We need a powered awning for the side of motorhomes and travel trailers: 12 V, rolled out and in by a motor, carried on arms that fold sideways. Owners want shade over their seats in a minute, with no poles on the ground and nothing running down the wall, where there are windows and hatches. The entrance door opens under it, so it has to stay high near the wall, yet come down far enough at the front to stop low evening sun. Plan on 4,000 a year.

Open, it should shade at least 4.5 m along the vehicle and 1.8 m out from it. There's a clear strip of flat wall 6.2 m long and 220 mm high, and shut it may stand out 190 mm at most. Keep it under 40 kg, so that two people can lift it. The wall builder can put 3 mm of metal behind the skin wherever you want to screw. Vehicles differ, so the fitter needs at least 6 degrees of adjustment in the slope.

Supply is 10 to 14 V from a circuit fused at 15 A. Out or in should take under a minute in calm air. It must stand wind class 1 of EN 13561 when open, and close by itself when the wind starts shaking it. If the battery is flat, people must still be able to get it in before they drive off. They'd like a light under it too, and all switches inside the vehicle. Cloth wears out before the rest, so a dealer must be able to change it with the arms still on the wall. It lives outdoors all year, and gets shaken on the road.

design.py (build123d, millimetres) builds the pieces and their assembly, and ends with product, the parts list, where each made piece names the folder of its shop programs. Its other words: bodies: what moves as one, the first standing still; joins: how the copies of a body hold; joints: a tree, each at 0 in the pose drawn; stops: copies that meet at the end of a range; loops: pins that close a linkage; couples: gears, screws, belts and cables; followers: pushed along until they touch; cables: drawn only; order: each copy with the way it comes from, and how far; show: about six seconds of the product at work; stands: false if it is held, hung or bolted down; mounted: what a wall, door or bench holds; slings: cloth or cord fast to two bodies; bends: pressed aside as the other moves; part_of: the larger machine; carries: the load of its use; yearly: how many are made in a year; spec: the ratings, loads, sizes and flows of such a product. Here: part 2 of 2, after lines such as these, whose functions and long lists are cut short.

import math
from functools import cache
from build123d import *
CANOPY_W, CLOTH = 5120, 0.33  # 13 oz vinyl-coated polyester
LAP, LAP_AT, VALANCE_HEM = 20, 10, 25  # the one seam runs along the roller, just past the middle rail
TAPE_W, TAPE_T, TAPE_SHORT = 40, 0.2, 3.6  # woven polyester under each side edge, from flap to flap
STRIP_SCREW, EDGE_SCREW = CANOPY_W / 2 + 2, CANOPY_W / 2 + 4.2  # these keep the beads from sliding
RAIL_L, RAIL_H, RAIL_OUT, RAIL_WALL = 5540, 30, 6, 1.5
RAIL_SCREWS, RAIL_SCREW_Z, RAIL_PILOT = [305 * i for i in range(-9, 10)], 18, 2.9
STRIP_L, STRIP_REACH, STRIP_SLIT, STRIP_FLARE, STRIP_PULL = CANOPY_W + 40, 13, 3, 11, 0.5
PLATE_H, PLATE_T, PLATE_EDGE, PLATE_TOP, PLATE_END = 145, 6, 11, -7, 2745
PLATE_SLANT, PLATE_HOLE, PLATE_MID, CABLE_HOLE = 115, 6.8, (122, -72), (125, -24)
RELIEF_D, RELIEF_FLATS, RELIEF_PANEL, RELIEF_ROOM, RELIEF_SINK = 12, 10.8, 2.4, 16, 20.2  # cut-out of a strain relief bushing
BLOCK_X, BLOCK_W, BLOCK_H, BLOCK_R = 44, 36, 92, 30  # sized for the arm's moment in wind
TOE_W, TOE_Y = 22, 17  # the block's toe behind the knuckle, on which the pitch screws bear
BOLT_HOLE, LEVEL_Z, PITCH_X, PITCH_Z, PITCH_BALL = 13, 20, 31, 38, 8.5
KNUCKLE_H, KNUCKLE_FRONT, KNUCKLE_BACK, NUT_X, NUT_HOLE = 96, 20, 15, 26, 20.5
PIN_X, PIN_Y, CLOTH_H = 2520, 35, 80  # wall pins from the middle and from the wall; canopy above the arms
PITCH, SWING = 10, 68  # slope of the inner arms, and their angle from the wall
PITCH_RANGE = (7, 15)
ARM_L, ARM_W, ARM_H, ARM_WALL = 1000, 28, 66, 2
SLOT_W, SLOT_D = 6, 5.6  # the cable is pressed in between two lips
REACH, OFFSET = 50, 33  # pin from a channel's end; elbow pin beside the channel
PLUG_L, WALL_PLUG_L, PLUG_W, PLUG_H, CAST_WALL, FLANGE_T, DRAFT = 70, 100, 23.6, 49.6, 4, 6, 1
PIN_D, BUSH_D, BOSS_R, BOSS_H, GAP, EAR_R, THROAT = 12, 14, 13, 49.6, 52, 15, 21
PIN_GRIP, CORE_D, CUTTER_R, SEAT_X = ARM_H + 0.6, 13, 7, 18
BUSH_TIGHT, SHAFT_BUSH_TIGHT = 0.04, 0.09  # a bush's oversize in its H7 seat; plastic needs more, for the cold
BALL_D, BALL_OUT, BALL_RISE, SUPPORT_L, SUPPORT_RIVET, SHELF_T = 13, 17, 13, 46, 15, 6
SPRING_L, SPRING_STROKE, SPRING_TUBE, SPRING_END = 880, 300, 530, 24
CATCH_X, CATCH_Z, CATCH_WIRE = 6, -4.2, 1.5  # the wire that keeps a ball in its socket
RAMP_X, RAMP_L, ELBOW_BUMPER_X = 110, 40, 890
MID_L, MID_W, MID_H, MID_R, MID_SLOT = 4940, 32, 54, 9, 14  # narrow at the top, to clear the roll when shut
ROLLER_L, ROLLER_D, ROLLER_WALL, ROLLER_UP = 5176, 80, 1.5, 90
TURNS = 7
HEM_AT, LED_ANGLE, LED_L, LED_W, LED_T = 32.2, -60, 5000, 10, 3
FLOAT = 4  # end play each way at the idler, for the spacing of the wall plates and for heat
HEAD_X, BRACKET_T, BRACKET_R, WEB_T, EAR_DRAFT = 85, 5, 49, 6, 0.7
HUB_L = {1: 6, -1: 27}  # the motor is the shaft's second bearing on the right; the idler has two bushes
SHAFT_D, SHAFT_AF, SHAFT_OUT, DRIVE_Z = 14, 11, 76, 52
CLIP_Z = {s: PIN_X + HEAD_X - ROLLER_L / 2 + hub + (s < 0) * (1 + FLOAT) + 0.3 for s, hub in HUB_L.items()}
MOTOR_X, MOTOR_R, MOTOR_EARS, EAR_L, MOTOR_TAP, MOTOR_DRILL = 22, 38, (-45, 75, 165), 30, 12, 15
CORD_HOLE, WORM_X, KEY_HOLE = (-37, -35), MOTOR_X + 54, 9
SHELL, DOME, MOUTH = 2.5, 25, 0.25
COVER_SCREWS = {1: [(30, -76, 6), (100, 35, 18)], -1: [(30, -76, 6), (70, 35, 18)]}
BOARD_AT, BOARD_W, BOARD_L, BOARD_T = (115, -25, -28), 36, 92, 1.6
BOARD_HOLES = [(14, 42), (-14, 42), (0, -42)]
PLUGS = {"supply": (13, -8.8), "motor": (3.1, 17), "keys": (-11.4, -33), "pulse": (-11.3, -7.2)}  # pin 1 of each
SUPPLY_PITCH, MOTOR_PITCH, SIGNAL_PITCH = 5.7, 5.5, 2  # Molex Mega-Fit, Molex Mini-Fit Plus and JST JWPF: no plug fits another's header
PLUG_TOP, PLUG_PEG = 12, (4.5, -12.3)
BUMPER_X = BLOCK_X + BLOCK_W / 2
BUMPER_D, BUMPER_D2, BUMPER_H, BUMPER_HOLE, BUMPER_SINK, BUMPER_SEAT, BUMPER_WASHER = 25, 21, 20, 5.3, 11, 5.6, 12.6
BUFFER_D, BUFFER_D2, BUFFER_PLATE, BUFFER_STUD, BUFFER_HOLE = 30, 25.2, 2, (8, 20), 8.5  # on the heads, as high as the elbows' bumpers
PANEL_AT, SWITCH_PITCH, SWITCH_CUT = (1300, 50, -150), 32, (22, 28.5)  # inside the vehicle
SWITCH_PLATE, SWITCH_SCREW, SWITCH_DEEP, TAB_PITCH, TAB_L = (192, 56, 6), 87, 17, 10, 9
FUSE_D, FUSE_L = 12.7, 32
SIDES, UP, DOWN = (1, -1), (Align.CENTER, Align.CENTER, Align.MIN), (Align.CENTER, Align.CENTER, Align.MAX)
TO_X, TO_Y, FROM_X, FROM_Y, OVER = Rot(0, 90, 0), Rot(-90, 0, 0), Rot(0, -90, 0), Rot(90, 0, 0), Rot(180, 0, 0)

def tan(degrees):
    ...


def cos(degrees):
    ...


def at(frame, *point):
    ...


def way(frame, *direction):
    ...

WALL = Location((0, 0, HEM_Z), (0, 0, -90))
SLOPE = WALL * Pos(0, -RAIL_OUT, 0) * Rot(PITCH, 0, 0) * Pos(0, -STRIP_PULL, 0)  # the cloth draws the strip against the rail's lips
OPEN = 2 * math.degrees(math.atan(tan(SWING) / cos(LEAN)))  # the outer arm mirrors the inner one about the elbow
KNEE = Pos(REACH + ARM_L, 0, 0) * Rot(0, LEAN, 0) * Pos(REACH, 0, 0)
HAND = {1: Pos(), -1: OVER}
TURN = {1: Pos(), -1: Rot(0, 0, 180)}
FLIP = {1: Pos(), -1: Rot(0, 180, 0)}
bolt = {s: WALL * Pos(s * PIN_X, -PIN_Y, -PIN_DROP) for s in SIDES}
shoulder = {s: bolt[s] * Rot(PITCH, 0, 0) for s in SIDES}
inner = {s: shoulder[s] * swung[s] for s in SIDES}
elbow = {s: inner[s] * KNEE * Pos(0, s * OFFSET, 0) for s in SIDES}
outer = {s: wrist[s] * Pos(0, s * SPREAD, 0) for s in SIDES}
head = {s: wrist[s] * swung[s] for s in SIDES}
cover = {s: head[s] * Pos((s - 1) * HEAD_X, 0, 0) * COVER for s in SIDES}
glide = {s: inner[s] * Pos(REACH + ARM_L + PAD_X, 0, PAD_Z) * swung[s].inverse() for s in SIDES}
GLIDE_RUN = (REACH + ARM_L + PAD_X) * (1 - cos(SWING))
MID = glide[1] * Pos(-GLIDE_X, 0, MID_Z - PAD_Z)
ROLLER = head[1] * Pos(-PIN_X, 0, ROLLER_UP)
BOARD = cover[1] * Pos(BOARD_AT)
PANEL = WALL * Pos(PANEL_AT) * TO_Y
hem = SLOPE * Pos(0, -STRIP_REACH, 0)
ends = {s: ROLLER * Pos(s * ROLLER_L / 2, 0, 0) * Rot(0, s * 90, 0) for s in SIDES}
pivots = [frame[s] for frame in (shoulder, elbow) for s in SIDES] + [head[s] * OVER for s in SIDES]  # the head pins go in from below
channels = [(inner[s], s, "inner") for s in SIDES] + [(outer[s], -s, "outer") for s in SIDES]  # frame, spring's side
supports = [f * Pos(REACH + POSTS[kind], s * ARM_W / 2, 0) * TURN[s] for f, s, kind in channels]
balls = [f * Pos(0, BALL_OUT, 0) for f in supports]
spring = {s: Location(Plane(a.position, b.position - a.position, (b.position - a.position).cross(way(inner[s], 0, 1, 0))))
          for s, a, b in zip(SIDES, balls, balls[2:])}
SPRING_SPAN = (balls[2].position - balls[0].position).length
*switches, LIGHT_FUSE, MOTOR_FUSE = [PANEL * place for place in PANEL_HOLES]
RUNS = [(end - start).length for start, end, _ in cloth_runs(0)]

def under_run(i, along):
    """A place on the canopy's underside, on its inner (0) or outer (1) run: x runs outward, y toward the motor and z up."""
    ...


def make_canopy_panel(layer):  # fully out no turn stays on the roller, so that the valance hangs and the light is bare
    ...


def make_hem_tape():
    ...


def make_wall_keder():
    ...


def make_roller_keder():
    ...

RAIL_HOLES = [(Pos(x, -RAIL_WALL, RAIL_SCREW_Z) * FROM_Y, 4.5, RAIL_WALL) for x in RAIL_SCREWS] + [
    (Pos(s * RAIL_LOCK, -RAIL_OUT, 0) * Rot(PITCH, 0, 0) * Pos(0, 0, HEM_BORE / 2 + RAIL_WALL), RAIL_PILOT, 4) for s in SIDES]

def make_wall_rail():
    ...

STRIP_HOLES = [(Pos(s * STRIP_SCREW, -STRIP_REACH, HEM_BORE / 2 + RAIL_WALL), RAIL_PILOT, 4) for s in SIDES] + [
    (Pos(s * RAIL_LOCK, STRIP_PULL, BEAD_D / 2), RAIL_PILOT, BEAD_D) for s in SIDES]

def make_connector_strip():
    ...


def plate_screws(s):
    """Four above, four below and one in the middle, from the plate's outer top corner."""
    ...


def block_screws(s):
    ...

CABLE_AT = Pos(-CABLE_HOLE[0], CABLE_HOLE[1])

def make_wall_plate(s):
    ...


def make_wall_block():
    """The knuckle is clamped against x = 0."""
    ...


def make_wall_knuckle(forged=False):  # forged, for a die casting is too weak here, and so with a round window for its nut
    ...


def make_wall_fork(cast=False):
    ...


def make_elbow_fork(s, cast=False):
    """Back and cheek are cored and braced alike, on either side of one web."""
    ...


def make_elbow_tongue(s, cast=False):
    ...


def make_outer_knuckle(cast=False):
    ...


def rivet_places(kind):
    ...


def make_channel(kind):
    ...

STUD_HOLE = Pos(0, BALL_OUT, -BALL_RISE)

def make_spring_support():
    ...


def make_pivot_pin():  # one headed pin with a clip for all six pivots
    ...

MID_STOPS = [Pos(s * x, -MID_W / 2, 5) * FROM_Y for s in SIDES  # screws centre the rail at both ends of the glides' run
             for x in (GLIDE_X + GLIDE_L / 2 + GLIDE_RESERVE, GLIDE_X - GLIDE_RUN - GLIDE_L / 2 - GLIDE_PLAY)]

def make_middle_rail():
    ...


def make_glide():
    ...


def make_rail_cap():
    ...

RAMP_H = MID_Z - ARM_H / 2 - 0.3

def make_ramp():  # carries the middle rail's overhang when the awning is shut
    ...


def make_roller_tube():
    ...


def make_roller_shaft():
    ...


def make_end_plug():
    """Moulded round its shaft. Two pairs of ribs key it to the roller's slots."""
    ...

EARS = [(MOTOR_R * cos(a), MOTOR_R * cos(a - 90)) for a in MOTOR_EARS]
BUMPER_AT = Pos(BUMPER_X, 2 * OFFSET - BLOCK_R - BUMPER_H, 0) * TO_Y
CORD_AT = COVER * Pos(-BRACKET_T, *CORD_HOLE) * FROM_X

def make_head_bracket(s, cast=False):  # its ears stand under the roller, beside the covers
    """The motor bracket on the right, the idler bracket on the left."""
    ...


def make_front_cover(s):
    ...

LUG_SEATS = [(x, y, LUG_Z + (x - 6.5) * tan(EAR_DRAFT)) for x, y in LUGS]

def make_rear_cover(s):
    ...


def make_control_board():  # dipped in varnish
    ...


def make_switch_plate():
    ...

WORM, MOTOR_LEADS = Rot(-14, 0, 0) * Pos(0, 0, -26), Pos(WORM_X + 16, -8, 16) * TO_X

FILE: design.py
def make_gear_motor():
    with BuildPart() as motor:
        with Locations(Pos(MOTOR_X, 0, 0) * TO_X):
            Cylinder(MOTOR_R - 5, WORM_X + 16 - MOTOR_X, align=UP)
            Cylinder(10.05, 41, align=UP, mode=Mode.SUBTRACT)
        with Locations(*[Pos(MOTOR_X, y, z) * TO_X for y, z in EARS]):
            Cylinder(5.5, EAR_L, align=UP)
            Cylinder(2.75, EAR_L, align=UP, mode=Mode.SUBTRACT)
        with Locations(Pos(WORM_X, 0, 0) * WORM * FROM_Y):
            Cylinder(11, 40, align=UP)
            with Locations((0, 0, 40)):
                Cylinder(17, 60, align=UP)
            Cylinder(7, 112, align=UP)
        with BuildSketch(Plane(Pos(WORM_X, 0, 0) * WORM * FROM_Y).offset(112)):
            RegularPolygon(2.5, 6, major_radius=False)  # a 5 mm key in a drill turns the worm when the power has failed
        extrude(amount=-8, mode=Mode.SUBTRACT)
        with Locations(MOTOR_LEADS):
            Cylinder(6, 5, align=UP)  # the leads are moulded in
    return motor.part


def make_motor_output():
    with BuildPart() as sleeve:
        with BuildSketch(Plane.XY.offset(DRIVE_Z + 1)):
            Circle(SHAFT_D / 2 + 0.02)
            Rectangle(SHAFT_D + 1, SHAFT_AF + 0.08, mode=Mode.INTERSECT)
        socket = extrude(amount=27, mode=Mode.PRIVATE)
        with Locations((0, 0, DRIVE_Z + 1)):
            Cylinder(10, 26.9, align=UP)
        add(socket, mode=Mode.SUBTRACT)
    return sleeve.part


def ball_socket():
    with BuildPart() as end:
        with Locations((0, 0, 9)):
            Cylinder(10, 15, align=DOWN)
        with Locations(Pos(8, 0, 0) * TO_X):
            Cylinder(BALL_D / 2, SPRING_END - 8, align=UP)
        Sphere(BALL_D / 2 + 0.1, mode=Mode.SUBTRACT)
        Cylinder(BALL_D / 2 + 0.1, BALL_D, align=DOWN, mode=Mode.SUBTRACT)
        with Locations(*[Pos(s * CATCH_X, 0, CATCH_Z) * TO_Y for s in SIDES]):
            Cylinder(CATCH_WIRE / 2 + 0.05, 2 * BALL_D, mode=Mode.SUBTRACT)
    return end.part


def make_socket_catch():
    with BuildPart() as catch:
        with BuildLine(Plane.XY.offset(CATCH_Z)) as wire:
            FilletPolyline((-CATCH_X, -8), (-CATCH_X, 11), (CATCH_X, 11), (CATCH_X, -8), radius=3)
        with BuildSketch(Plane(wire.line @ 0, z_dir=wire.line % 0)):
            Circle(CATCH_WIRE / 2)
        sweep()
    return catch.part


def make_gas_spring_tube():
    with BuildPart() as tube:
        with Locations(Pos(SPRING_END, 0, 0) * TO_X):
            Cylinder(11, SPRING_TUBE, align=UP)
        fillet(tube.edges().filter_by(GeomType.CIRCLE), 3)
        with Locations(Pos(SPRING_END + 6, 0, 0) * TO_X):
            Cylinder(5.1, SPRING_TUBE, align=UP, mode=Mode.SUBTRACT)
        add(ball_socket())
    return tube.part


def make_gas_spring_rod():
    with BuildPart() as rod:
        with Locations(Pos(-SPRING_END, 0, 0) * FROM_X):
            Cylinder(5, SPRING_L - SPRING_STROKE - 2 * SPRING_END - 8, align=UP)
        add(ball_socket(), rotation=(0, 0, 180))
    return rod.part


def make_ball_stud():
    with BuildPart() as stud:
        with BuildSketch():
            RegularPolygon(5.5, 6, major_radius=False)
        extrude(amount=4.5)
        Cylinder(3.5, BALL_RISE, align=UP)
        Cylinder(4, 16.5, align=DOWN)
        with Locations((0, 0, BALL_RISE)):
            Sphere(BALL_D / 2)
    return stud.part


def make_screw(d, length, head_d=0, head_h=0, key=0, hexagon=False):
    """Pan, button, cap, hexagon or set screw."""
    with BuildPart() as screw:
        if hexagon:
            with BuildSketch():
                RegularPolygon(head_d / 2, 6, major_radius=False)
            extrude(amount=head_h)
        elif head_d:
            Cylinder(head_d / 2, head_h, align=UP)
            fillet(screw.edges().group_by(Axis.Z)[-1], 0.15 * head_d)
        Cylinder(d / 2, length, align=DOWN)
        if key:
            with BuildSketch(Plane.XY.offset(head_h)):
                RegularPolygon(key / 2, 6, major_radius=False)
            extrude(amount=-0.6 * key, mode=Mode.SUBTRACT)
    return screw.part


def make_tapping(d, length):
    with BuildPart() as screw:
        Cylinder(0.95 * d, 0.83 * d, align=UP)
        fillet(screw.edges().group_by(Axis.Z)[-1], 0.35 * d)
        Cylinder(d / 2, length - 0.8 * d, align=DOWN)
        with Locations((0, 0, -length)):
            Cone(0.1 * d, d / 2, 0.8 * d, align=UP)
        with Locations(*[Pos(0, 0, 0.83 * d) * Rot(0, 0, a) for a in (0, 90)]):
            Box(d, 0.2 * d, 0.8 * d, mode=Mode.SUBTRACT)
    return screw.part


def make_turned(*points):
    with BuildPart() as piece:
        with BuildSketch(Plane.XZ):
            Polygon(*points, align=None)
        revolve(axis=Axis.Z)
    return piece.part


def make_bush(d, tight):
    seat = (d + tight) / 2 + 1
    return make_turned((d / 2, -11), (seat, -11), (seat, 0), (d / 2 + 4, 0), (d / 2 + 4, 1), (d / 2, 1))


def make_bumper_foot():
    with BuildPart() as foot:
        with Locations((0, 0, -BUMPER_H / 2)):
            Cone(BUMPER_D2 / 2, BUMPER_D / 2, BUMPER_H)
        fillet(foot.edges().group_by(Axis.Z)[0], 0.08 * BUMPER_H + 0.3)
        with Locations((0, 0, -BUMPER_H / 2)):
            Cylinder(BUMPER_HOLE / 2, BUMPER_H, mode=Mode.SUBTRACT)
        with Locations((0, 0, -(BUMPER_H + BUMPER_SEAT) / 2)):
            Cylinder(BUMPER_SINK / 2, BUMPER_H - BUMPER_SEAT, mode=Mode.SUBTRACT)
        with Locations((0, 0, 0.5 - BUMPER_SEAT)):
            Cylinder(BUMPER_WASHER / 2, 1, mode=Mode.SUBTRACT)  # the washer, moulded in
    return foot.part


def make_bumper_washer():
    with BuildPart() as washer:
        with Locations((0, 0, 0.5 - BUMPER_SEAT)):
            Cylinder(BUMPER_WASHER / 2, 1)
            Cylinder(BUMPER_HOLE / 2, 1, mode=Mode.SUBTRACT)
    return washer.part


def make_buffer():
    with BuildPart() as foot:
        Cone(BUFFER_D2 / 2, BUFFER_D / 2, BUMPER_H, align=DOWN)
        fillet(foot.edges().group_by(Axis.Z)[0], 0.06 * BUFFER_D)
        Cylinder(BUFFER_D / 2 - 1, BUFFER_PLATE, align=DOWN, mode=Mode.SUBTRACT)
    return foot.part


def make_buffer_stud():
    with BuildPart() as stud:
        Cylinder(BUFFER_STUD[0] / 2, BUFFER_STUD[1], align=UP)
        Cylinder(BUFFER_D / 2 - 1, BUFFER_PLATE, align=DOWN)
    return stud.part


def make_strain_relief():
    neck, under = RELIEF_D / 2 - 0.1, -RELIEF_PANEL - 0.1
    with BuildPart() as bushing:
        add(make_turned((3.4, -9.6), (neck - 0.8, -9.6), (neck + 0.6, under), (neck, under), (neck, 0), (3.4, 0)))
        Box(RELIEF_ROOM, RELIEF_FLATS - 0.2, 20, mode=Mode.INTERSECT)
        add(make_turned((3.4, 0), (7.5, 0), (7.5, 6.4), (3.4, 6.4)))
        Box(RELIEF_ROOM, RELIEF_FLATS + 2.4, 20, mode=Mode.INTERSECT)
    return bushing.part


def make_fuse_holder():
    r = FUSE_D / 2 - 0.1
    return make_turned((0, 8), (6, 8), (6, 3), (8, 3), (8, 0), (r, 0), (r, -2.1), (r + 0.5, -2.1), (r - 1, -9), (r - 1, -FUSE_L), (0, -FUSE_L))


def make_pitch_screw():
    with BuildPart() as screw:
        add(make_screw(12, 38, key=6))
        with Locations((0, 0, PITCH_BALL / 2 - 40)):
            Sphere(PITCH_BALL / 2)
    return screw.part


def make_barrel_nut():
    with BuildPart() as nut:
        Cylinder(10, 30, rotation=(90, 0, 0))
        Cylinder(6, 20, rotation=(0, 90, 0), mode=Mode.SUBTRACT)
    return nut.part


def make_lock_nut():
    with BuildPart() as nut:
        with BuildSketch():
            RegularPolygon(6.5, 6, major_radius=False)
        extrude(amount=6.8)
        Cylinder(6, 9.2, align=UP)
        Cylinder(4, 9.2, align=UP, mode=Mode.SUBTRACT)
    return nut.part


def make_clip(d, outside, thick):
    with BuildPart() as clip:
        with BuildSketch():
            Circle(outside / 2)
            Circle(d / 2, mode=Mode.SUBTRACT)
            Rectangle(outside, 0.86 * d, align=(Align.MIN, Align.CENTER), mode=Mode.SUBTRACT)
        extrude(amount=thick)
    return clip.part


def make_led_strip():
    with BuildPart() as strip:
        Box(LED_L, LED_T, LED_W, align=(Align.CENTER, Align.MIN, Align.CENTER))
    return strip.part


def make_switch(tabs):
    with BuildPart() as housing:
        Box(25, 31, 2.2, align=UP)
        Box(SWITCH_CUT[0] - 0.3, SWITCH_CUT[1] - 0.3, SWITCH_DEEP, align=DOWN)
        with BuildSketch(Plane.YZ):
            Polygon((14, -2), (14.8, -2.6), (14, -11), align=None)  # snap wedges
            mirror(about=Plane.YZ)
        extrude(amount=5, both=True)
        with Locations((0, 0, -5)):
            Box(20.3, 26.2, 8, align=UP, mode=Mode.SUBTRACT)
        with Locations(Pos(0, 0, 1.1) * TO_X):
            Cylinder(0.65, 21.2, mode=Mode.SUBTRACT)
        with Locations(*[(0, y, -SWITCH_DEEP) for y in tabs]):
            Box(4.8, 0.8, TAB_L, align=DOWN)  # 0.187 in spades
    return housing.part


def make_rocker():
    with BuildPart() as rocker:
        with BuildSketch(Plane.YZ):
            Polygon((0, 2), (12.2, 4), (12.6, -2), (-12.6, -2), (-12.2, 4), align=None)
        extrude(amount=10, both=True)
        Cylinder(0.6, 21.1, rotation=(0, 90, 0))
    return rocker.part


def screw_tip(pitch, z):
    """How far behind the pivot bolt a pitch screw at the height z meets the block's toe."""
    return (TOE_Y - PITCH_BALL / 2) / cos(pitch) + z * tan(pitch) + PITCH_BALL / 2


plate = {s: WALL * Pos(s * PLATE_END, 0, PLATE_TOP) * FROM_Y for s in SIDES}
knuckle = {s: shoulder[s] * FLIP[s] for s in SIDES}
blocks = {s: bolt[s] * FLIP[s] * Pos(BLOCK_X, 0, 0) for s in SIDES}
LED = ROLLER * Rot(LED_ANGLE, 0, 0) * Pos(0, ROLLER_D / 2 - LED_T - 0.5, 0)
rivets = [f * HAND[s] * Pos(REACH + x, ARM_W / 2 + CAST_WALL * (i > 3), 0) * TO_Y
          for f, s, kind in channels for i, x in enumerate(rivet_places(kind))]
pitch_screws = {(s, z): shoulder[s] * Pos(s * PITCH_X, screw_tip(PITCH, z) - 40, z) * FROM_Y for s in SIDES for z in (-PITCH_Z, PITCH_Z)}
elbow_bumpers = [inner[s] * HAND[s] * Pos(REACH + ELBOW_BUMPER_X, -ARM_W / 2, 0) * FROM_Y for s in SIDES]
head_bumpers = [head[s] * Pos((s - 1) * BUMPER_X, 0, 0) * BUMPER_AT for s in SIDES]
lug_wells = [cover[s] * Pos(s * x, y, z - SHELL) * OVER for s in SIDES for x, y, z in LUG_SEATS]
ramps = [inner[s] * Pos(REACH + RAMP_X, 0, ARM_H / 2) for s in SIDES]

if __name__ == "__main__":
    tape, fuse_holder, block, wall_knuckle = make_hem_tape(), make_fuse_holder(), make_wall_block(), make_wall_knuckle()
    wall_fork, outer_knuckle, support, pin = make_wall_fork(), make_outer_knuckle(), make_spring_support(), make_pivot_pin()
    inner_channel, outer_channel, slider, cap, ramp = make_channel("inner"), make_channel("outer"), make_glide(), make_rail_cap(), make_ramp()
    shaft, end_plug, tube, piston, stud = make_roller_shaft(), make_end_plug(), make_gas_spring_tube(), make_gas_spring_rod(), make_ball_stud()
    wall_screw, pivot_bolt, nut = make_screw(6.35, 25.4, 9.5, 5, hexagon=True), make_screw(12, 60, 18, 7.5, hexagon=True), make_barrel_nut()

    pitch_screw, level_screw, stud_nut, relief = make_pitch_screw(), make_screw(8, 35, key=4), make_lock_nut(), make_strain_relief()
    motor_screw, lug_screw, buffer, buffer_stud = make_screw(5, 40, 8.5, 5, 4), make_screw(4, 10, 7.6, 2.2, 2.5), make_buffer(), make_buffer_stud()
    block_screw = make_turned((0, 0), (6.7, 0), (3, -3.7), (3, -20), (0, -20))
    glide_screw = make_turned((0, 15.5), (6.5, 15.5), (6.5, 10), (4, 10), (4, 0), (3, 0), (3, -11), (0, -11))
    rivet = make_turned((0, 2), (2.5, 1.8), (5, 0.7), (5, 0), (2.4, 0), (2.4, -6.2), (3.5, -7), (3.5, -9), (2.4, -12), (0, -12))
    washer, bush, shaft_bush = make_turned((6.5, 0), (12, 0), (12, 2.5), (6.5, 2.5)), make_bush(PIN_D, BUSH_TIGHT), make_bush(SHAFT_D, SHAFT_BUSH_TIGHT)
    pin_clip, shaft_clip, bumper = make_clip(10, 20, 1.2), make_clip(12, 23, 1.3), make_bumper_foot()
    wave_washer, bumper_washer = make_turned((2.15, 0), (4.5, 0), (4.5, 0.5), (2.15, 0.5)), make_bumper_washer()
    tapping = {size: make_tapping(*size) for size in ((4.2, 25), (4.2, 19), (4.2, 13), (3.5, 19), (3.5, 13), (3.5, 9.5), (2.9, 9.5))}
    catch, switch, rocker = make_socket_catch(), make_switch((0, TAB_PITCH)), make_rocker()
    assembly = Compound(children=[
        Rot(0, 0, -90) * make_canopy_panel(0),  # Under panel-1
        Rot(0, 0, -90) * make_canopy_panel(1),  # Over panel-1
        *[Rot(0, 0, -90) * Pos(s * (CANOPY_W - TAPE_W) / 2, 0, 0) * tape for s in SIDES],  # Hem tape
        hem * make_wall_keder(),  # Wall keder-1
        ROLLER * make_roller_keder(),  # Roller keder-1
        WALL * make_wall_rail(),  # Wall rail-1
        *[WALL * p * tapping[4.2, 19] for p, _, _ in RAIL_HOLES[:-2]],  # Rail screw
        SLOPE * make_connector_strip(),  # Connector strip-1
        *[f * p * tapping[3.5, 9.5] for f, holes in ((WALL, RAIL_HOLES[-2:]), (SLOPE, STRIP_HOLES[:2])) for p, _, _ in holes],  # Edge screw
        plate[1] * make_wall_plate(1),  # Right wall plate-1
        plate[-1] * make_wall_plate(-1),  # Left wall plate-1
        *[plate[s] * Pos(*p, PLATE_T) * wall_screw for s in SIDES for p in plate_screws(s)],  # Wall screw
        *[blocks[s] * block for s in SIDES],  # Wall block
        *[plate[s] * Pos(p) * OVER * block_screw for s in SIDES for p in block_screws(s)],  # Block screw, thread lock
        *[knuckle[s] * wall_knuckle for s in SIDES],  # Wall knuckle
        *[knuckle[s] * Pos(BLOCK_X + BLOCK_W, 0, 0) * TO_X * washer for s in SIDES],  # Washer
        *[knuckle[s] * Pos(BLOCK_X + BLOCK_W + 2.5, 0, 0) * TO_X * pivot_bolt for s in SIDES],  # Pivot bolt, thread lock
        *[knuckle[s] * Pos(NUT_X + 0.2, 0, 0) * nut for s in SIDES],  # Barrel nut
        *[f * pitch_screw for f in pitch_screws.values()],  # Pitch screw
        *[blocks[s] * Pos(35, 0, z) * TO_X * level_screw for s in SIDES for z in (-LEVEL_Z, LEVEL_Z)],  # Level screw, thread lock
        *[f * HAND[s] * Pos(0, 0, BOSS_H / 2) * bush for f in pivots for s in SIDES],  # Pivot bush
        *[f * Pos(0, 0, ARM_H / 2) * pin for f in pivots],  # Pivot pin
        *[f * Pos(0, 0, ARM_H / 2 - PIN_GRIP - 1.22) * Rot(0, 0, 90) * pin_clip for f in pivots],  # Pin clip
        *[inner[s] * HAND[s] * wall_fork for s in SIDES],  # Wall fork
        *[f * HAND[s] * Pos(REACH + ARM_L / 2, 0, 0) * inner_channel for f, s, _ in channels[:2]],  # Inner channel
        *[f * HAND[s] * Pos(REACH + ARM_L / 2, 0, 0) * outer_channel for f, s, _ in channels[2:]],  # Outer channel
        inner[1] * KNEE * TURN[-1] * make_elbow_fork(1),  # Right elbow fork-1
        inner[-1] * KNEE * TURN[-1] * make_elbow_fork(-1),  # Left elbow fork-1
        outer[1] * KNEE * TURN[-1] * make_elbow_tongue(1),  # Right elbow tongue-1
        outer[-1] * KNEE * TURN[-1] * make_elbow_tongue(-1),  # Left elbow tongue-1
        *[outer[s] * HAND[-s] * outer_knuckle for s in SIDES],  # Outer knuckle
        *[f * support for f in supports],  # Spring support
        *[f * rivet for f in rivets],  # Rivet
        *[f * STUD_HOLE * stud for f in supports],  # Ball stud
        *[f * STUD_HOLE * Pos(0, 0, -SHELF_T) * OVER * stud_nut for f in supports],  # Stud nut
        *[spring[s] * tube for s in SIDES],  # Gas spring tube
        *[spring[s] * Pos(SPRING_SPAN, 0, 0) * piston for s in SIDES],  # Gas spring rod
        *[spring[s] * Pos(x, 0, 0) * TURN[s] * catch for s in SIDES for x in (0, SPRING_SPAN)],  # Socket catch
        *[f * ramp for f in ramps],  # Ramp
        *[f * Pos(0, 0, RAMP_H - 3.2) * tapping[3.5, 13] for f in ramps],  # Ramp screw
        *[f * OVER * bumper for f in elbow_bumpers],  # Elbow bumper
        *[f * Pos(0, 0, BUMPER_SEAT) * tapping[4.2, 13] for f in elbow_bumpers],  # Elbow bumper screw
        *[glide[s] * slider for s in SIDES],  # Glide
        *[glide[s] * glide_screw for s in SIDES],  # Glide screw
        MID * make_middle_rail(),  # Middle rail-1
        *[MID * p * tapping[2.9, 9.5] for p in MID_STOPS],  # Stop screw
        *[MID * TURN[s] * Pos(MID_L / 2, 0, 0) * Location(Plane.YZ) * cap for s in SIDES],  # Rail cap
        ROLLER * make_roller_tube(),  # Roller tube-1
        LED * make_led_strip(),  # LED strip-1
        *[ends[s] * end_plug for s in SIDES],  # End plug
        *[ends[s] * shaft for s in SIDES],  # Roller shaft
        *[ROLLER * Pos(s * EDGE_SCREW, 0.15 - ROLLER_D / 2, 0) * FROM_Y * tapping[4.2, 25] for s in SIDES],  # Roller screw
        *[ends[s] * Pos(0, 0, CLIP_Z[s] + 0.02) * Rot(0, 0, 90) * shaft_clip for s in SIDES],  # Shaft clip
        head[1] * make_head_bracket(1),  # Motor bracket-1
        head[-1] * make_head_bracket(-1),  # Idler bracket-1
        *[cover[s] * Pos(-s * BRACKET_T - FLOAT * (s > 0), 0, 0) * Rot(0, -s * 90, 0) * shaft_bush for s in SIDES],  # Shaft bush
        cover[-1] * Pos(-HUB_L[-1], 0, 0) * FROM_X * shaft_bush,  # Shaft bush-3
        *[f * OVER * buffer for f in head_bumpers],  # Head bumper
        *[f * OVER * buffer_stud for f in head_bumpers],  # Head bumper stud
        *[f * Pos(0, 0, 0.2 - WEB_T) * OVER * stud_nut for f in head_bumpers],  # Head bumper nut
        *[f * OVER * bumper_washer for f in elbow_bumpers],  # Bumper washer
        *[f * relief for f in (plate[1] * CABLE_AT * Pos(0, 0, PLATE_T), head[1] * CORD_AT)],  # Strain relief
        cover[1] * make_gear_motor(),  # Gear motor-1
        ends[1] * make_motor_output(),  # Motor output-1
        *[cover[1] * Pos(MOTOR_X + EAR_L, y, z) * TO_X * motor_screw for y, z in EARS],  # Motor screw, thread lock
        cover[1] * make_rear_cover(1),  # Rear motor cover-1
        cover[-1] * make_rear_cover(-1),  # Rear idler cover-1
        cover[1] * make_front_cover(1),  # Front motor cover-1
        cover[-1] * make_front_cover(-1),  # Front idler cover-1
        *[f * wave_washer for f in lug_wells],  # Wave washer
        *[f * Pos(0, 0, 0.5) * lug_screw for f in lug_wells],  # Rear cover screw
        *[cover[s] * Pos(s * x, y, z - SHELL) * OVER * tapping[3.5, 13] for s in SIDES for x, y, z in COVER_SCREWS[s]],  # Front cover screw
        BOARD * make_control_board(),  # Control board-1
        *[BOARD * Pos(*p, BOARD_T) * tapping[2.9, 9.5] for p in BOARD_HOLES],  # Board screw
        PANEL * make_switch_plate(),  # Switch plate-1
        *[PANEL * Pos(s * SWITCH_SCREW, 0, SWITCH_PLATE[2]) * tapping[3.5, 19] for s in SIDES],  # Plate screw
        LIGHT_FUSE * fuse_holder,  # Fuse holder-1
        MOTOR_FUSE * fuse_holder,  # Motor fuse holder-1
        *[f * switch for f in switches[::2]],  # Switch
        switches[1] * make_switch((-TAB_PITCH, 0, TAB_PITCH)),  # Run switch-1
        *[f * Pos(0, 0, 1.1) * rocker for f in switches[::2]],  # Switch rocker
        switches[1] * Pos(0, 0, 1.1) * rocker,  # Run rocker-1
    ])


def copies(name, *numbers):
    return [f"{name}-{n}" for n in numbers]


def share(name, count, i):
    """The i-th lot of count copies."""
    return copies(name, *range(count * (i - 1) + 1, count * i + 1))


def put(names, frame, *direction, travel=40):
    return {"put": names if isinstance(names, list) else [names], "from": way(frame, *direction), "travel": travel}


def made(name, material, finish):
    return {name: {"folder": name.lower().replace(" ", "_"), "material": material, "finish": finish}}


def thread(male, d, pitch, start, end):
    return {"male": male, "d": d, "pitch": pitch, "from": start, "to": end}


def hinge(name, on, moves, frame, axis, span):
    return {"name": name, "type": "hinge", "on": on, "moves": moves, "at": frame.position, "axis": way(frame, *axis), "range": span}


def slide(name, on, moves, frame, axis, span):
    return {**hinge(name, on, moves, frame, axis, span), "type": "slide"}


def route(body, frame, *points):
    """Points of a cable, each (x, y, z) and its direction."""
    return [[body, at(frame, *p), way(frame, *d)] for p, d in points]


NAME = {1: "Right", -1: "Left"}
ARMS = [(1, 1, "right"), (2, -1, "left")]
BRACKET, HEAD = {1: "Motor bracket-1", -1: "Idler bracket-1"}, {1: "motor", -1: "idler"}
PANELS, TAPES = ["Over panel-1", "Under panel-1"], share("Hem tape", 2, 1)
ROCKERS = [("power switch", "Switch-1", "Switch rocker-1"), ("run switch", "Run switch-1", "Run rocker-1"), ("light switch", "Switch-2", "Switch rocker-2")]
EXTRUDED, CAST, WHITE = "aluminium 6063-T6", "aluminium A380", "#f4f4f6 paint"
GAS_SPRING = {"bought": f"gas spring 10/22, stroke {SPRING_STROKE}, length {SPRING_L}, 600 N, ball sockets"}  # ordered to this length
MOTOR = {"bought": "worm gear motor with planetary stage, 12 V 11 rpm, stall 50 N m at 14 A, rated 25 N m at 7 A, self-locking, suppressed, "
                   "hollow output, IP54, thermal cut-out, Hall pulse, 5 mm hand drive"}
SWITCH = {"bought": "on-off rocker switch 12 V 16 A with 0.187 in spades", "material": "pa66", "finish": "black plastic"}
RUN_SWITCH = {**SWITCH, "bought": "momentary (on)-off-(on) rocker switch 12 V 16 A with 0.187 in spades"}
BUMPER = {"bought": "rubber foot 25 x 20, screw hole M5, 14 kg", "material": "rubber EPDM", "finish": "black rubber", "grams": 8.7}
BUFFER = {"bought": "rubber foot with stud 30 x 20, M8 x 20, 39 kg"}  # the closing pull stops at 225 N on each
FUSE_HOLDER = {"material": "pa66", "finish": "black plastic", "grams": 6}
STAINLESS = {"material": "stainless steel", "finish": "stainless steel"}

pieces = {}
for material, finish, names in (
        ("PVC", "#4d6fb3 fabric", ["Under panel", "Over panel"]),  # on a polyester scrim
        ("fabric", "#4d6fb3 fabric", ["Hem tape"]),
        ("PVC", "#4d6fb3 plastic", ["Wall keder", "Roller keder"]),
        (EXTRUDED, WHITE, ["Wall rail", "Connector strip", "Middle rail"]),
        (EXTRUDED, "#45474b paint", ["Roller tube"]),
        ("aluminium 6061-T6", WHITE, ["Right wall plate", "Left wall plate", "Wall block", "Wall knuckle", "Inner channel", "Outer channel"]),
        ("aluminium 6061-T6", "black paint", ["Spring support"]),
        (CAST, "#9496a4 paint", ["Wall fork", "Right elbow fork", "Left elbow fork", "Right elbow tongue", "Left elbow tongue"]),
        (CAST, "black paint", ["Outer knuckle", "Motor bracket", "Idler bracket"]),
        ("stainless steel 420", "stainless steel", ["Pivot pin"]),
        ("stainless steel 303", "stainless steel", ["Roller shaft"]),
        ("PA6-GF30", "black plastic", ["End plug"]),
        ("acetal (POM)", "black plastic", ["Glide", "Ramp"]),
        ("ASA", "white plastic", ["Front motor cover", "Rear motor cover", "Front idler cover", "Rear idler cover", "Rail cap", "Switch plate"]),
        ("FR4", "green", ["Control board"])):
    for name in names:
        pieces |= made(name, material, finish)
for name in ("Under panel", "Over panel", "Hem tape", "Wall keder"):
    pieces[name]["flexible"] = True
pieces |= {name: {"bought": size, "finish": "stainless steel"} for name, size in {
    "Roller screw": "TAPPING 4.2x25", "Edge screw": "TAPPING 3.5x9.5", "Front cover screw": "TAPPING 3.5x13",
    "Ramp screw": "TAPPING 3.5x13", "Elbow bumper screw": "TAPPING 4.2x13", "Stop screw": "TAPPING 2.9x9.5", "Board screw": "TAPPING 2.9x9.5",
    "Block screw, thread lock": "ISO10642 M6x20", "Pivot bolt, thread lock": "ISO4017 M12x60", "Level screw, thread lock": "ISO4026 M8x35",
    "Motor screw, thread lock": "ISO4762 M5x40", "Head bumper nut": "ISO7040 M8", "Rear cover screw": "ISO7380 M4x10",
    "Washer": "ISO7089 M12", "Wave washer": "DIN137 M4", "Stud nut": "ISO7040 M8", "Pin clip": "DIN6799 10", "Shaft clip": "DIN6799 12"}.items()}
pieces |= {
    "Rail screw": {"bought": "TAPPING 4.2x19", "finish": "stainless steel", "hosted": True},
    "Plate screw": {"bought": "TAPPING 3.5x19", "finish": "stainless steel", "hosted": True},
    "Pitch screw": {**STAINLESS, "bought": "thrust screw M12 x 40 with a flattened ball and a locking patch", "grams": 32,
                    "threads": [thread(True, 12, 1.75, [0, 0, 0], [0, 0, -38])]},
    "Barrel nut": {**STAINLESS, "bought": "barrel nut M12, 20 x 30", "grams": 58, "threads": [thread(False, 12, 1.75, [-10, 0, 0], [10, 0, 0])]},
    "Wall screw": {"bought": "self-drilling hexagon head screw 1/4-20 x 1 in", "material": "zinc steel", "finish": WHITE, "grams": 8, "hosted": True},
    "Rivet": {**STAINLESS, "bought": "blind rivet 4.8 x 12, dome, stainless, grip 6 to 8", "grams": 2.6, "set": True},
    "Glide screw": {**STAINLESS, "bought": "shoulder screw 8 x 10, M6, ISO 7379, with a locking patch", "grams": 11,
                    "threads": [thread(True, 6, 1, [0, 0, 0], [0, 0, -11])]},
    "Ball stud": {**GAS_SPRING, "material": "zinc steel", "finish": "zinc steel", "grams": 20,
                  "threads": [thread(True, 8, 1.25, [0, 0, 0], [0, 0, -16.5])]},
    "Socket catch": {**GAS_SPRING, "material": "spring steel", "finish": "zinc steel", "grams": 0.6},
    "Gas spring tube": {**GAS_SPRING, "material": "mild steel S235", "finish": "black paint", "grams": 420},
    "Gas spring rod": {**GAS_SPRING, "material": "steel C35", "finish": "chrome", "grams": 360},
    "Pivot bush": {"bought": "flanged composite bush 12 x 14 x 12, flange 20", "material": "bronze strip with PTFE lining", "finish": "bronze", "grams": 5},
    "Shaft bush": {"bought": "flanged plain bush 14 x 16 x 12, flange 22, plastic", "material": "filled pa6 with solid lubricant", "finish": "dark grey plastic", "grams": 1},
    "Elbow bumper": BUMPER, "Bumper washer": {**BUMPER, "material": "zinc steel", "finish": "zinc steel", "grams": 0.8},
    "Head bumper": {**BUFFER, "material": "rubber EPDM", "finish": "black rubber", "grams": 13},
    "Head bumper stud": {**BUFFER, "material": "zinc steel", "finish": "zinc steel", "grams": 16, "threads": [thread(True, 8, 1.25, [0, 0, 0], [0, 0, BUFFER_STUD[1]])]},
    "Strain relief": {"bought": "strain relief bushing, hole 12 x 10.8, round cord 6.8", "material": "pa6", "finish": "white plastic", "grams": 1.4},
    "Fuse holder": {**FUSE_HOLDER, "bought": "snap-in panel fuse holder, hole 12.7, with fuse 5 x 20, 3.15 A"},
    "Motor fuse holder": {**FUSE_HOLDER, "bought": "snap-in panel fuse holder, hole 12.7, with slow fuse 5 x 20, 6.3 A"},
    "Gear motor": {**MOTOR, "material": "zinc steel", "finish": "black paint", "grams": 900},
    "Motor output": {**MOTOR, "material": "steel", "finish": "steel", "grams": 40},
    "LED strip": {"bought": "self-adhesive sealed LED strip 12 V 24 W, 5 m, IP65", "material": "silicone", "finish": "white plastic", "grams": 170},
    "Switch": {**SWITCH, "grams": 9}, "Switch rocker": {**SWITCH, "grams": 3},
    "Run switch": {**RUN_SWITCH, "grams": 10}, "Run rocker": {**RUN_SWITCH, "grams": 3}}

bodies = {"wall": ["Wall rail-1"], "knuckles": []}  # the two knuckles are set alike, each by its own screws, and turn as one
# The vinyl's lap and the keders' flaps are welded by high frequency
joins = [[*pair, "weld"] for pair in (PANELS, *zip(PANELS, ("Wall keder-1", "Roller keder-1")))] + [[panel, tape, "sew"] for panel in PANELS for tape in TAPES]
joins += [["LED strip-1", "Roller tube-1", "glue"], ["Shaft bush-3", "Idler bracket-1", "press"],
          ["Strain relief-1", "Right wall plate-1", "snap"], ["Strain relief-2", "Motor bracket-1", "snap"],
          *[[unit, "Switch plate-1", "snap"] for unit in ("Switch-1", "Run switch-1", "Switch-2", "Fuse holder-1", "Motor fuse holder-1")]]
joints, loops = [{**hinge("pitch", "wall", "knuckles", bolt[1], (1, 0, 0), [p - PITCH for p in PITCH_RANGE]), "holds_by": ["Pitch screw-1", "Wall block-1"]}], []
# The lower screws bear the arms' weight and set the pitch; the upper ones lock it. All four turn both ways, and the first leads here
LOWER, UPPER = ([360 / 1.75 * (screw_tip(PITCH, z) - screw_tip(p, z)) for p in PITCH_RANGE] for z in (-PITCH_Z, PITCH_Z))
BACKED = {"right lock screw": UPPER[0], "left pitch screw": LOWER[1], "left lock screw": UPPER[0]}

for i, (name, frame) in enumerate(zip(["right pitch screw", *BACKED], pitch_screws.values()), 1):
    bodies[name] = [f"Pitch screw-{i}"]
    joints += [{**hinge(name, "knuckles", name, frame, (0, 0, 1), [0, BACKED[name]] if i > 1 else LOWER), "type": "screw", "pitch": 1.75, "after": BACKED if i == 1 else {}}]
# The fitter screws the bare plates to the wall, pins the tied arms with their roller to the knuckles, and slides the strip in; here it is built open
order = [{"put": ["Wall rail-1"]}, put(share("Rail screw", len(RAIL_SCREWS), 1), WALL, 0, -1, 0)]
for i, s, side in ARMS:
    fork_name, tongue_name = f"{NAME[s]} elbow fork-1", f"{NAME[s]} elbow tongue-1"
    pins, clips = copies("Pivot pin", i, i + 2, i + 4), copies("Pin clip", i, i + 2, i + 4)
    bushes, catches = [share("Pivot bush", 2, i + k) for k in (0, 2, 4)], share("Socket catch", 2, i)
    bodies["knuckles"] += [f"Wall knuckle-{i}", *bushes[0], f"Barrel nut-{i}", f"Pivot bolt, thread lock-{i}", f"Washer-{i}"]
    bodies |= {
        f"{side} inner arm": [f"Wall fork-{i}", f"Inner channel-{i}", fork_name, f"Spring support-{i}", f"Ball stud-{i}", f"Stud nut-{i}", *share("Rivet", 6, i),
                              *pins[:2], *clips[:2], f"Ramp-{i}", f"Ramp screw-{i}", f"Elbow bumper-{i}", f"Bumper washer-{i}", f"Elbow bumper screw-{i}", f"Glide screw-{i}"],
        f"{side} outer arm": [tongue_name, f"Outer channel-{i}", f"Outer knuckle-{i}", f"Spring support-{i + 2}", f"Ball stud-{i + 2}",
                              f"Stud nut-{i + 2}", *share("Rivet", 6, i + 2), *bushes[1], *bushes[2]],
        f"{side} head": [BRACKET[s], pins[2], clips[2], f"Shaft bush-{i}", f"Head bumper-{i}", f"Head bumper stud-{i}", f"Head bumper nut-{i}",
                         f"Rear {HEAD[s]} cover-1", f"Front {HEAD[s]} cover-1", *share("Wave washer", 3, i), *share("Rear cover screw", 3, i), *share("Front cover screw", 2, i)],
        f"{side} spring tube": [f"Gas spring tube-{i}", catches[0]], f"{side} spring rod": [f"Gas spring rod-{i}", catches[1]], f"{side} glide": [f"Glide-{i}"]}
    joins += [[bush, seat, "press"] for pair, seat in zip(bushes, (f"Wall knuckle-{i}", tongue_name, f"Outer knuckle-{i}")) for bush in pair]
    joins += [[fitting, f"{kind} channel-{i}", "glue"] for kind, pair in (("Inner", (f"Wall fork-{i}", fork_name)), ("Outer", (tongue_name, f"Outer knuckle-{i}"))) for fitting in pair]
    joins += [[f"Shaft bush-{i}", BRACKET[s], "press"], [f"End plug-{i}", f"Roller shaft-{i}", "overmould"], [f"Rail cap-{i}", "Middle rail-1", "snap"]]
    joints += [hinge(f"{side} shoulder", "knuckles", f"{side} inner arm", shoulder[s], (0, 0, s), [-SWING, 0]),
               hinge(f"{side} elbow", f"{side} inner arm", f"{side} outer arm", elbow[s], (0, 0, -s), [-OPEN, 0]),
               hinge(f"{side} wrist", f"{side} outer arm", f"{side} head", head[s], (0, 0, s), [-SWING, 0]),
               {**hinge(f"{side} socket", f"{side} inner arm", f"{side} spring tube", spring[s], (0, 0, 1), [-15, 15]), "type": "ball"},
               slide(f"{side} gas spring", f"{side} spring tube", f"{side} spring rod", spring[s] * Pos(SPRING_TUBE, 0, 0), (1, 0, 0),
                     [SPRING_L - SPRING_STROKE - SPRING_SPAN, SPRING_L - SPRING_SPAN])]
    loops += [{"between": [f"{side} spring rod", f"{side} outer arm"], "type": "ball", "at": balls[i + 1].position, "axis": way(outer[s], 0, 0, 1)}]
    order += [
        {"group": f"{side} plate", "steps": [{"put": [f"{NAME[s]} wall plate-1"]}, put(f"Wall block-{i}", WALL, 0, -1, 0),
                                             put(share("Block screw, thread lock", 4, i), WALL, 0, 1, 0)]},
        put(f"@{side} plate", WALL, 0, -1, 0), put(share("Wall screw", 9, i), WALL, 0, -1, 0),
        {"group": f"{side} knuckle", "steps": [{"put": [f"Wall knuckle-{i}"]}, put(bushes[0][0], shoulder[s], 0, 0, 1), put(bushes[0][1], shoulder[s], 0, 0, -1),
                                               put(f"Barrel nut-{i}", shoulder[s], 0, -1, 0)]},
        put(f"@{side} knuckle", knuckle[s], -1, 0, 0), put(f"Washer-{i}", knuckle[s], 1, 0, 0), put(f"Pivot bolt, thread lock-{i}", knuckle[s], 1, 0, 0, travel=70),
        put(share("Pitch screw", 2, i), shoulder[s], 0, -1, 0), put(share("Level screw, thread lock", 2, i), knuckle[s], 1, 0, 0),
        {"group": f"{side} inner arm", "steps": [
            {"put": [f"Inner channel-{i}"]}, put(f"Wall fork-{i}", inner[s], -1, 0, 0, travel=110), put(fork_name, inner[s], 1, 0, 0, travel=80),
            put(f"Spring support-{i}", inner[s], 0, s, 0), put(share("Rivet", 6, i), inner[s], 0, s, 0), put(f"Ball stud-{i}", inner[s], 0, 0, 1),
            put(f"Stud nut-{i}", inner[s], 0, 0, -1), put(f"Ramp-{i}", inner[s], 0, 0, 1), put(f"Ramp screw-{i}", inner[s], 0, 0, 1),
            put([f"Elbow bumper-{i}", f"Bumper washer-{i}"], inner[s], 0, -s, 0), put(f"Elbow bumper screw-{i}", inner[s], 0, -s, 0),
            put(f"Glide-{i}", inner[s], 0, 0, 1), put(f"Glide screw-{i}", inner[s], 0, 0, 1)]},
        put(f"@{side} inner arm", inner[s], 1, 0, 0), put(pins[0], shoulder[s], 0, 0, 1, travel=80), put(clips[0], shoulder[s], 0, -1, 0, travel=20),
        {"group": f"{side} outer arm", "steps": [
            {"put": [f"Outer channel-{i}"]}, put(f"Outer knuckle-{i}", outer[s], -1, 0, 0, travel=80), put(tongue_name, outer[s], 1, 0, 0, travel=80),
            put(f"Spring support-{i + 2}", outer[s], 0, -s, 0), put(share("Rivet", 6, i + 2), outer[s], 0, -s, 0), put(f"Ball stud-{i + 2}", outer[s], 0, 0, 1),
            put(f"Stud nut-{i + 2}", outer[s], 0, 0, -1), *[put(pair[k], frame, 0, 0, 1 - 2 * k) for pair, frame in zip(bushes[1:], (elbow[s], head[s] * OVER)) for k in (0, 1)]]},
        put(f"@{side} outer arm", elbow[s], 1, 0, 0, travel=80), put(pins[1], elbow[s], 0, 0, 1, travel=80), put(clips[1], elbow[s], 0, -1, 0, travel=20),
        # The spring goes on at its free length, with the elbow a few degrees further open
        put([f"Gas spring tube-{i}", f"Gas spring rod-{i}"], spring[s], 0, 0, 1, travel=15), put(catches, spring[s], 0, s, 0, travel=20)]
bodies["right head"] += ["Strain relief-2", "Gear motor-1", *share("Motor screw, thread lock", 3, 1), "Control board-1", *share("Board screw", 3, 1)]
bodies["left head"] += ["Shaft bush-3"]
bodies |= {"roller": ["Roller tube-1", "Roller keder-1", "LED strip-1", "Motor output-1",
                      *[c for name in ("End plug", "Roller shaft", "Roller screw", "Shaft clip") for c in share(name, 2, 1)]],
           "middle rail": ["Middle rail-1", *share("Stop screw", 4, 1), *share("Rail cap", 2, 1)], "canopy": PANELS + TAPES,
           **{f"{name} rocker": [rocker] for name, _, rocker in ROCKERS}}
joints += [{**hinge("roller", "right head", "roller", ROLLER * Pos(PIN_X + HEAD_X, 0, 0), (1, 0, 0), [0, 360 * TURNS]), "holds_by": ["Gear motor-1", "Motor output-1"]},
           # The cloth bends along its whole length and lies on the middle rail
           {"name": "hem", "type": "hinge", "on": "wall", "moves": "canopy", "at": hem.position, "axis": way(hem, 1, 0, 0), "flexes": "Wall keder-1", "range": [-35, 6]},
           hinge("glide", "right inner arm", "right glide", glide[1], (0, 0, -1), [-SWING, 0]),
           slide("right run", "right glide", "middle rail", glide[1], (1, 0, 0), [0, GLIDE_RUN]),
           slide("left run", "middle rail", "left glide", glide[-1], (1, 0, 0), [0, GLIDE_RUN]),
           *[hinge(name, "wall", f"{name} rocker", f * Pos(0, 0, 1.1), (1, 0, 0), [-8, 8]) for (name, _, _), f in zip(ROCKERS, switches)]]
loops += [{"between": ["roller", "left head"], "at": at(ROLLER, -PIN_X - HEAD_X, 0, 0), "axis": way(ROLLER, 1, 0, 0)},
          {"between": ["left glide", "left inner arm"], "at": glide[-1].position, "axis": way(glide[-1], 0, 0, 1)}]
order += [
    put("Middle rail-1", MID, 1, 0, 0, travel=MID_L), put(share("Stop screw", 4, 1), MID, 0, -1, 0),
    *[put(f"Rail cap-{i}", MID, s, 0, 0) for i, s, _ in ARMS],
    # Each plug is moulded round its shaft, not pushed on
    *[{"group": f"{side} plug", "steps": [{"put": [f"Roller shaft-{i}"]}, put(f"End plug-{i}", ends[s], 0, 0, -1, travel=80)]} for i, s, side in ARMS],
    {"group": "canopy", "steps": [{"put": ["Wall keder-1"]}, put(PANELS[0], WALL, 0, -1, 1), put(PANELS[1], WALL, 0, 0, -1), put(TAPES, WALL, 0, 0, -1), put("Roller keder-1", WALL, 0, 1, -1),
                                  put("Connector strip-1", ROLLER, 1, 0, 0, travel=STRIP_L), put("Roller tube-1", ROLLER, 1, 0, 0, travel=ROLLER_L), put("LED strip-1", LED, 0, 1, 0),
                                  *[step for i, s, side in ARMS for step in (put(f"@{side} plug", ROLLER, s, 0, 0, travel=70), put(f"Roller screw-{i}", ROLLER, 0, -1, 0))]]},
    put("@canopy", WALL, 1, 0, 0, travel=RAIL_L), put(share("Edge screw", 4, 1), SLOPE, 0, 0, 1)]
for i, s, side in ARMS:
    order += [{"group": f"{side} bracket", "steps": [{"put": [BRACKET[s]]}, put(f"Shaft bush-{i}", head[s], -s, 0, 0),
                                                     put("Strain relief-2" if s > 0 else "Shaft bush-3", head[s], -1, 0, 0),
                                                     put([f"Head bumper-{i}", f"Head bumper stud-{i}"], head[s], 0, 1, 0),
                                                     put(f"Head bumper nut-{i}", head[s], 0, -1, 0)]},
              put(f"@{side} bracket", head[s], s, 0, 0, travel=110), put(f"Shaft clip-{i}", ends[s], 0, -1, 0, travel=20),
              put(f"Pivot pin-{i + 4}", head[s], 0, 0, -1, travel=80), put(f"Pin clip-{i + 4}", head[s], 0, 1, 0, travel=20)]
order += [put("Strain relief-1", WALL, 0, -1, 0), put(["Gear motor-1", "Motor output-1"], ROLLER, 1, 0, 0), put(share("Motor screw, thread lock", 3, 1), ROLLER, 1, 0, 0, travel=50)]
order += [{"group": "module", "steps": [{"put": ["Rear motor cover-1"]}, put("Control board-1", BOARD, 0, 0, 1, travel=60), put(share("Board screw", 3, 1), BOARD, 0, 0, 1)]}]
for i, s, _ in ARMS:
    order += [put("@module" if s > 0 else "Rear idler cover-1", cover[s], 0, 0, -1, travel=70),
              *[put(share(name, 3, i), cover[s], 0, 0, -1) for name in ("Wave washer", "Rear cover screw")],
              put(f"Front {HEAD[s]} cover-1", cover[s], 0, 0, 1, travel=60), put(share("Front cover screw", 2, i), cover[s], 0, 0, -1, travel=70)]
order += [put("Switch plate-1", PANEL, 0, 0, 1), *[put([switch, rocker], PANEL, 0, 0, 1) for _, switch, rocker in ROCKERS],
          put(["Fuse holder-1", "Motor fuse holder-1", *share("Plate screw", 2, 1)], PANEL, 0, 0, 1)]

# A five-core cable lies in the right arm's slots, and is plugged into the board before the front cover goes on
X, Z, BACK, OUT = (1, 0, 0), (0, 0, 1), (-1, 0, 0), (0, -1, 0)
SLOT_Z, ARM_END, HOLE_X, HOLE_Z = ARM_H / 2 - SLOT_D + 3.4, REACH + ARM_L, PLATE_END - CABLE_HOLE[0], PLATE_TOP + CABLE_HOLE[1]
IN_WALL = route("wall", PANEL, ((90, 0, -40), X)) + route("wall", WALL, ((PANEL_AT[0] + 200, 5, 10), X), ((PIN_X - 100, 5, 10), X))
ALONG_ARM = [*IN_WALL, *route("wall", WALL, ((HOLE_X, 25, HOLE_Z + 15), (0, 0, -1)), ((HOLE_X, 4, HOLE_Z), OUT), ((HOLE_X, -13, HOLE_Z), OUT), ((PIN_X + 30, -20, HOLE_Z + 2), BACK)),
             *route("right inner arm", inner[1], ((REACH, -19, 10), (1, 0, -1)), ((2 * REACH, -16, -39), (2, 1, 0)), ((4 * REACH, 0, -SLOT_Z), X),
                    ((ARM_END - 90, 0, -SLOT_Z), X), ((ARM_END - 40, 5, -39), (3, 1, 0)), ((ARM_END - 12, 40, -24), (1, 2, 2))),
             *route("right outer arm", outer[1], ((ARM_END - 12, -40, 24), (-1, 2, 2)), ((ARM_END - 40, -5, 39), (-3, 1, 0)), ((ARM_END - 90, 0, SLOT_Z), BACK),
                    ((5 * REACH, 0, SLOT_Z), BACK), ((4 * REACH, -16, 39), (-2, -1, 0)), ((2 * REACH, -50, -30), BACK)),
             *route("right head", head[1], ((10, 30, 30), (1, 0, 1))),  # a slack loop hangs inside the arm, and pays out as the head folds
             *route("right head", cover[1], ((-15, *CORD_HOLE), X), ((5, *CORD_HOLE), X), ((40, -44, -8), (1, 0, 1)), ((WORM_X, -42, 14), X),
                    ((BOARD_AT[0] - 12, -42, 20), X))]


def tab(switch, k):
    """A spade of the power (-1), run (0) or light (1) switch, for a lead that starts on it."""
    return route("wall", switches[switch + 1], ((0, k * TAB_PITCH, -SWITCH_DEEP - TAB_L), (0, 0, -1)))


def fuse(holder, y):
    return route("wall", holder, ((0, y, -FUSE_L), (0, 0, -1)))


def plugged(name, k):
    """The k-th contact of a plug on the board."""
    step = {"supply": (-SUPPLY_PITCH, 0), "motor": (MOTOR_PITCH, 0)}.get(name, (0, -SIGNAL_PITCH))
    return route("right head", BOARD, (Vector(*PLUGS[name], BOARD_T + PLUG_TOP) + Vector(step) * k, (0, 0, -1)))


def arriving(points):
    return [[body, place, -direction] for body, place, direction in points]


def to_light(z):
    """It lies between the seams of the right edge's tape, on a slant so that its turns lie side by side, and stuck round the roller to the light."""
    edge, last = CANOPY_W / 2 - 7 - z / 2, CANOPY_W / 2 - TAPE_W + 7 - z / 2
    stops = (("wall", 0, LAP, edge), ("middle rail", 0, RUNS[0] - LAP, (edge + last) / 2), ("middle rail", 1, LAP_AT + LAP, (edge + last) / 2), ("roller", 1, RUNS[1] - LAP, last))
    return [*route("wall", WALL, ((PIN_X - 30 + z / 2, 0, -12), OUT)),
            *[point for body, i, along, y in stops for point in route(body, under_run(i, along), ((0, y, -TAPE_T), X))],
            *route("roller", ROLLER, ((last, ROLLER_D / 2 + 0.4, -3), (0, -0.1, -1))),
            *route("roller", LED, ((last - 6, LED_T + 0.9, z + 8), (-1, 0, -2)), ((LED_L / 2, LED_T / 2, z), BACK))]


live, chassis = (route("wall", PANEL, ((-200, y, -40), X)) for y in (-10, 30))  # the vehicle's 12 V, fused at 15 A
splice = route("wall", PANEL, ((-110, 30, -40), X))
CORES = [(2.6, "red", tab(-1, 1), plugged("supply", 0)), (2.6, "black", splice, plugged("supply", 1)),
         *[(1.6, colour, tab(0, k - 1), plugged("keys", k)) for k, colour in enumerate(("brown", "yellow", "grey"))]]
LEADS = [(2.6, "red", "motor", 0), (2.6, "black", "motor", 1), (1.3, "red", "pulse", 0), (1.3, "blue", "pulse", 1), (1.3, "black", "pulse", 2)]
cables = [{"d": d, "finish": f"{colour} plastic", "through": points} for d, colour, points in (
    (6.8, "white", ALONG_ARM),
    (2.6, "red", live + arriving(fuse(MOTOR_FUSE, -3))), (2.6, "red", fuse(MOTOR_FUSE, 3) + arriving(tab(-1, 0))), (2.6, "black", chassis + splice),
    *[(d, colour, points) for d, colour, start, end in CORES for points in (start + ALONG_ARM[:1], ALONG_ARM[-1:] + end)],
    *[(d, colour, route("right head", cover[1] * MOTOR_LEADS * Rot(0, 0, 72 * i), ((3, 0, 5), Z)) + plugged(name, k)) for i, (d, colour, name, k) in enumerate(LEADS)],
    (2.6, "red", fuse(MOTOR_FUSE, -3) + arriving(fuse(LIGHT_FUSE, -3))), (1.6, "red", fuse(LIGHT_FUSE, 3) + arriving(tab(1, 0))),
    *[lead for start, z in ((tab(1, 1), 2.5), (splice, -2.5)) for lead in ((1.3, "white", start + IN_WALL + to_light(z)[:1]), (0.6, "#4d6fb3", to_light(z)))])]

product = {
    "name": "12 V lateral arm awning for a recreational vehicle", "yearly": 4000, "part_of": "recreational vehicle",
    "pieces": pieces, "bodies": bodies, "joins": joins, "joints": joints, "loops": loops, "order": order, "cables": cables,
    # The cloth holds the roller square to the wall, so that both arms fold alike
    "couples": [{"follows": "right shoulder", "drive": "roller", "ratio": -SWING / (360 * TURNS), "between": ["Under panel-1", "Roller tube-1"]},
                *[{"follows": name, "drive": "right shoulder", "ratio": 1, "between": ["Idler bracket-1", "Roller shaft-2"]} for name in ("left shoulder", "right wrist", "left wrist")]],
    "stops": [{"joint": "roller", "at": 360 * TURNS, "between": ["Head bumper-1", "Wall block-1"]}],  # fully out, the taut cloth holds the arms
    "followers": [{"joint": "pitch", "between": ["Pitch screw-1", "Wall block-1"], "toward": 1}, {"joint": "hem", "between": ["Over panel-1", "Middle rail-1"], "toward": 1}],
    "slings": [[cloth, "wall", "roller"] for cloth in PANELS + TAPES],
    "bends": [["Wall keder-1", lifter] for lifter in ("Middle rail-1", *share("Rail cap", 2, 1))],  # shut, the soft flap lies on the middle rail
    "show": [{"move": {"power switch": 8}, "seconds": 0.1},
             *[{"move": {"run switch": rock, "roller": 360 * turn}, "seconds": seconds}
               for rock, turns in ((8, range(TURNS + 1)), (-8, range(TURNS, -1, -1))) for turn in turns for seconds in (0.001, 0.3)],
             {"move": {"run switch": 0, "light switch": 8}, "seconds": 0.1}, {"light": True, "seconds": 0.6}],
    "carries": [{"on": [beam], "newtons": 200} for beam in ("Roller tube-1", "Middle rail-1")],  # their shares of wind class 1 (EN 13561)
    "spec": {"volts": 12, "watts": 108, "grams": 31600, "size": [None, RAIL_L, None],
             "work": [{"drive": "roller", "by": "motor", "out": "right shoulder", "travel": SWING, "rated": 25000}]},
    "stands": False, "mounted": ["Wall rail-1", "Right wall plate-1", "Left wall plate-1", "Switch plate-1",
                                 *share("Wall screw", 18, 1), *share("Rail screw", len(RAIL_SCREWS), 1), *share("Plate screw", 2, 1)]}
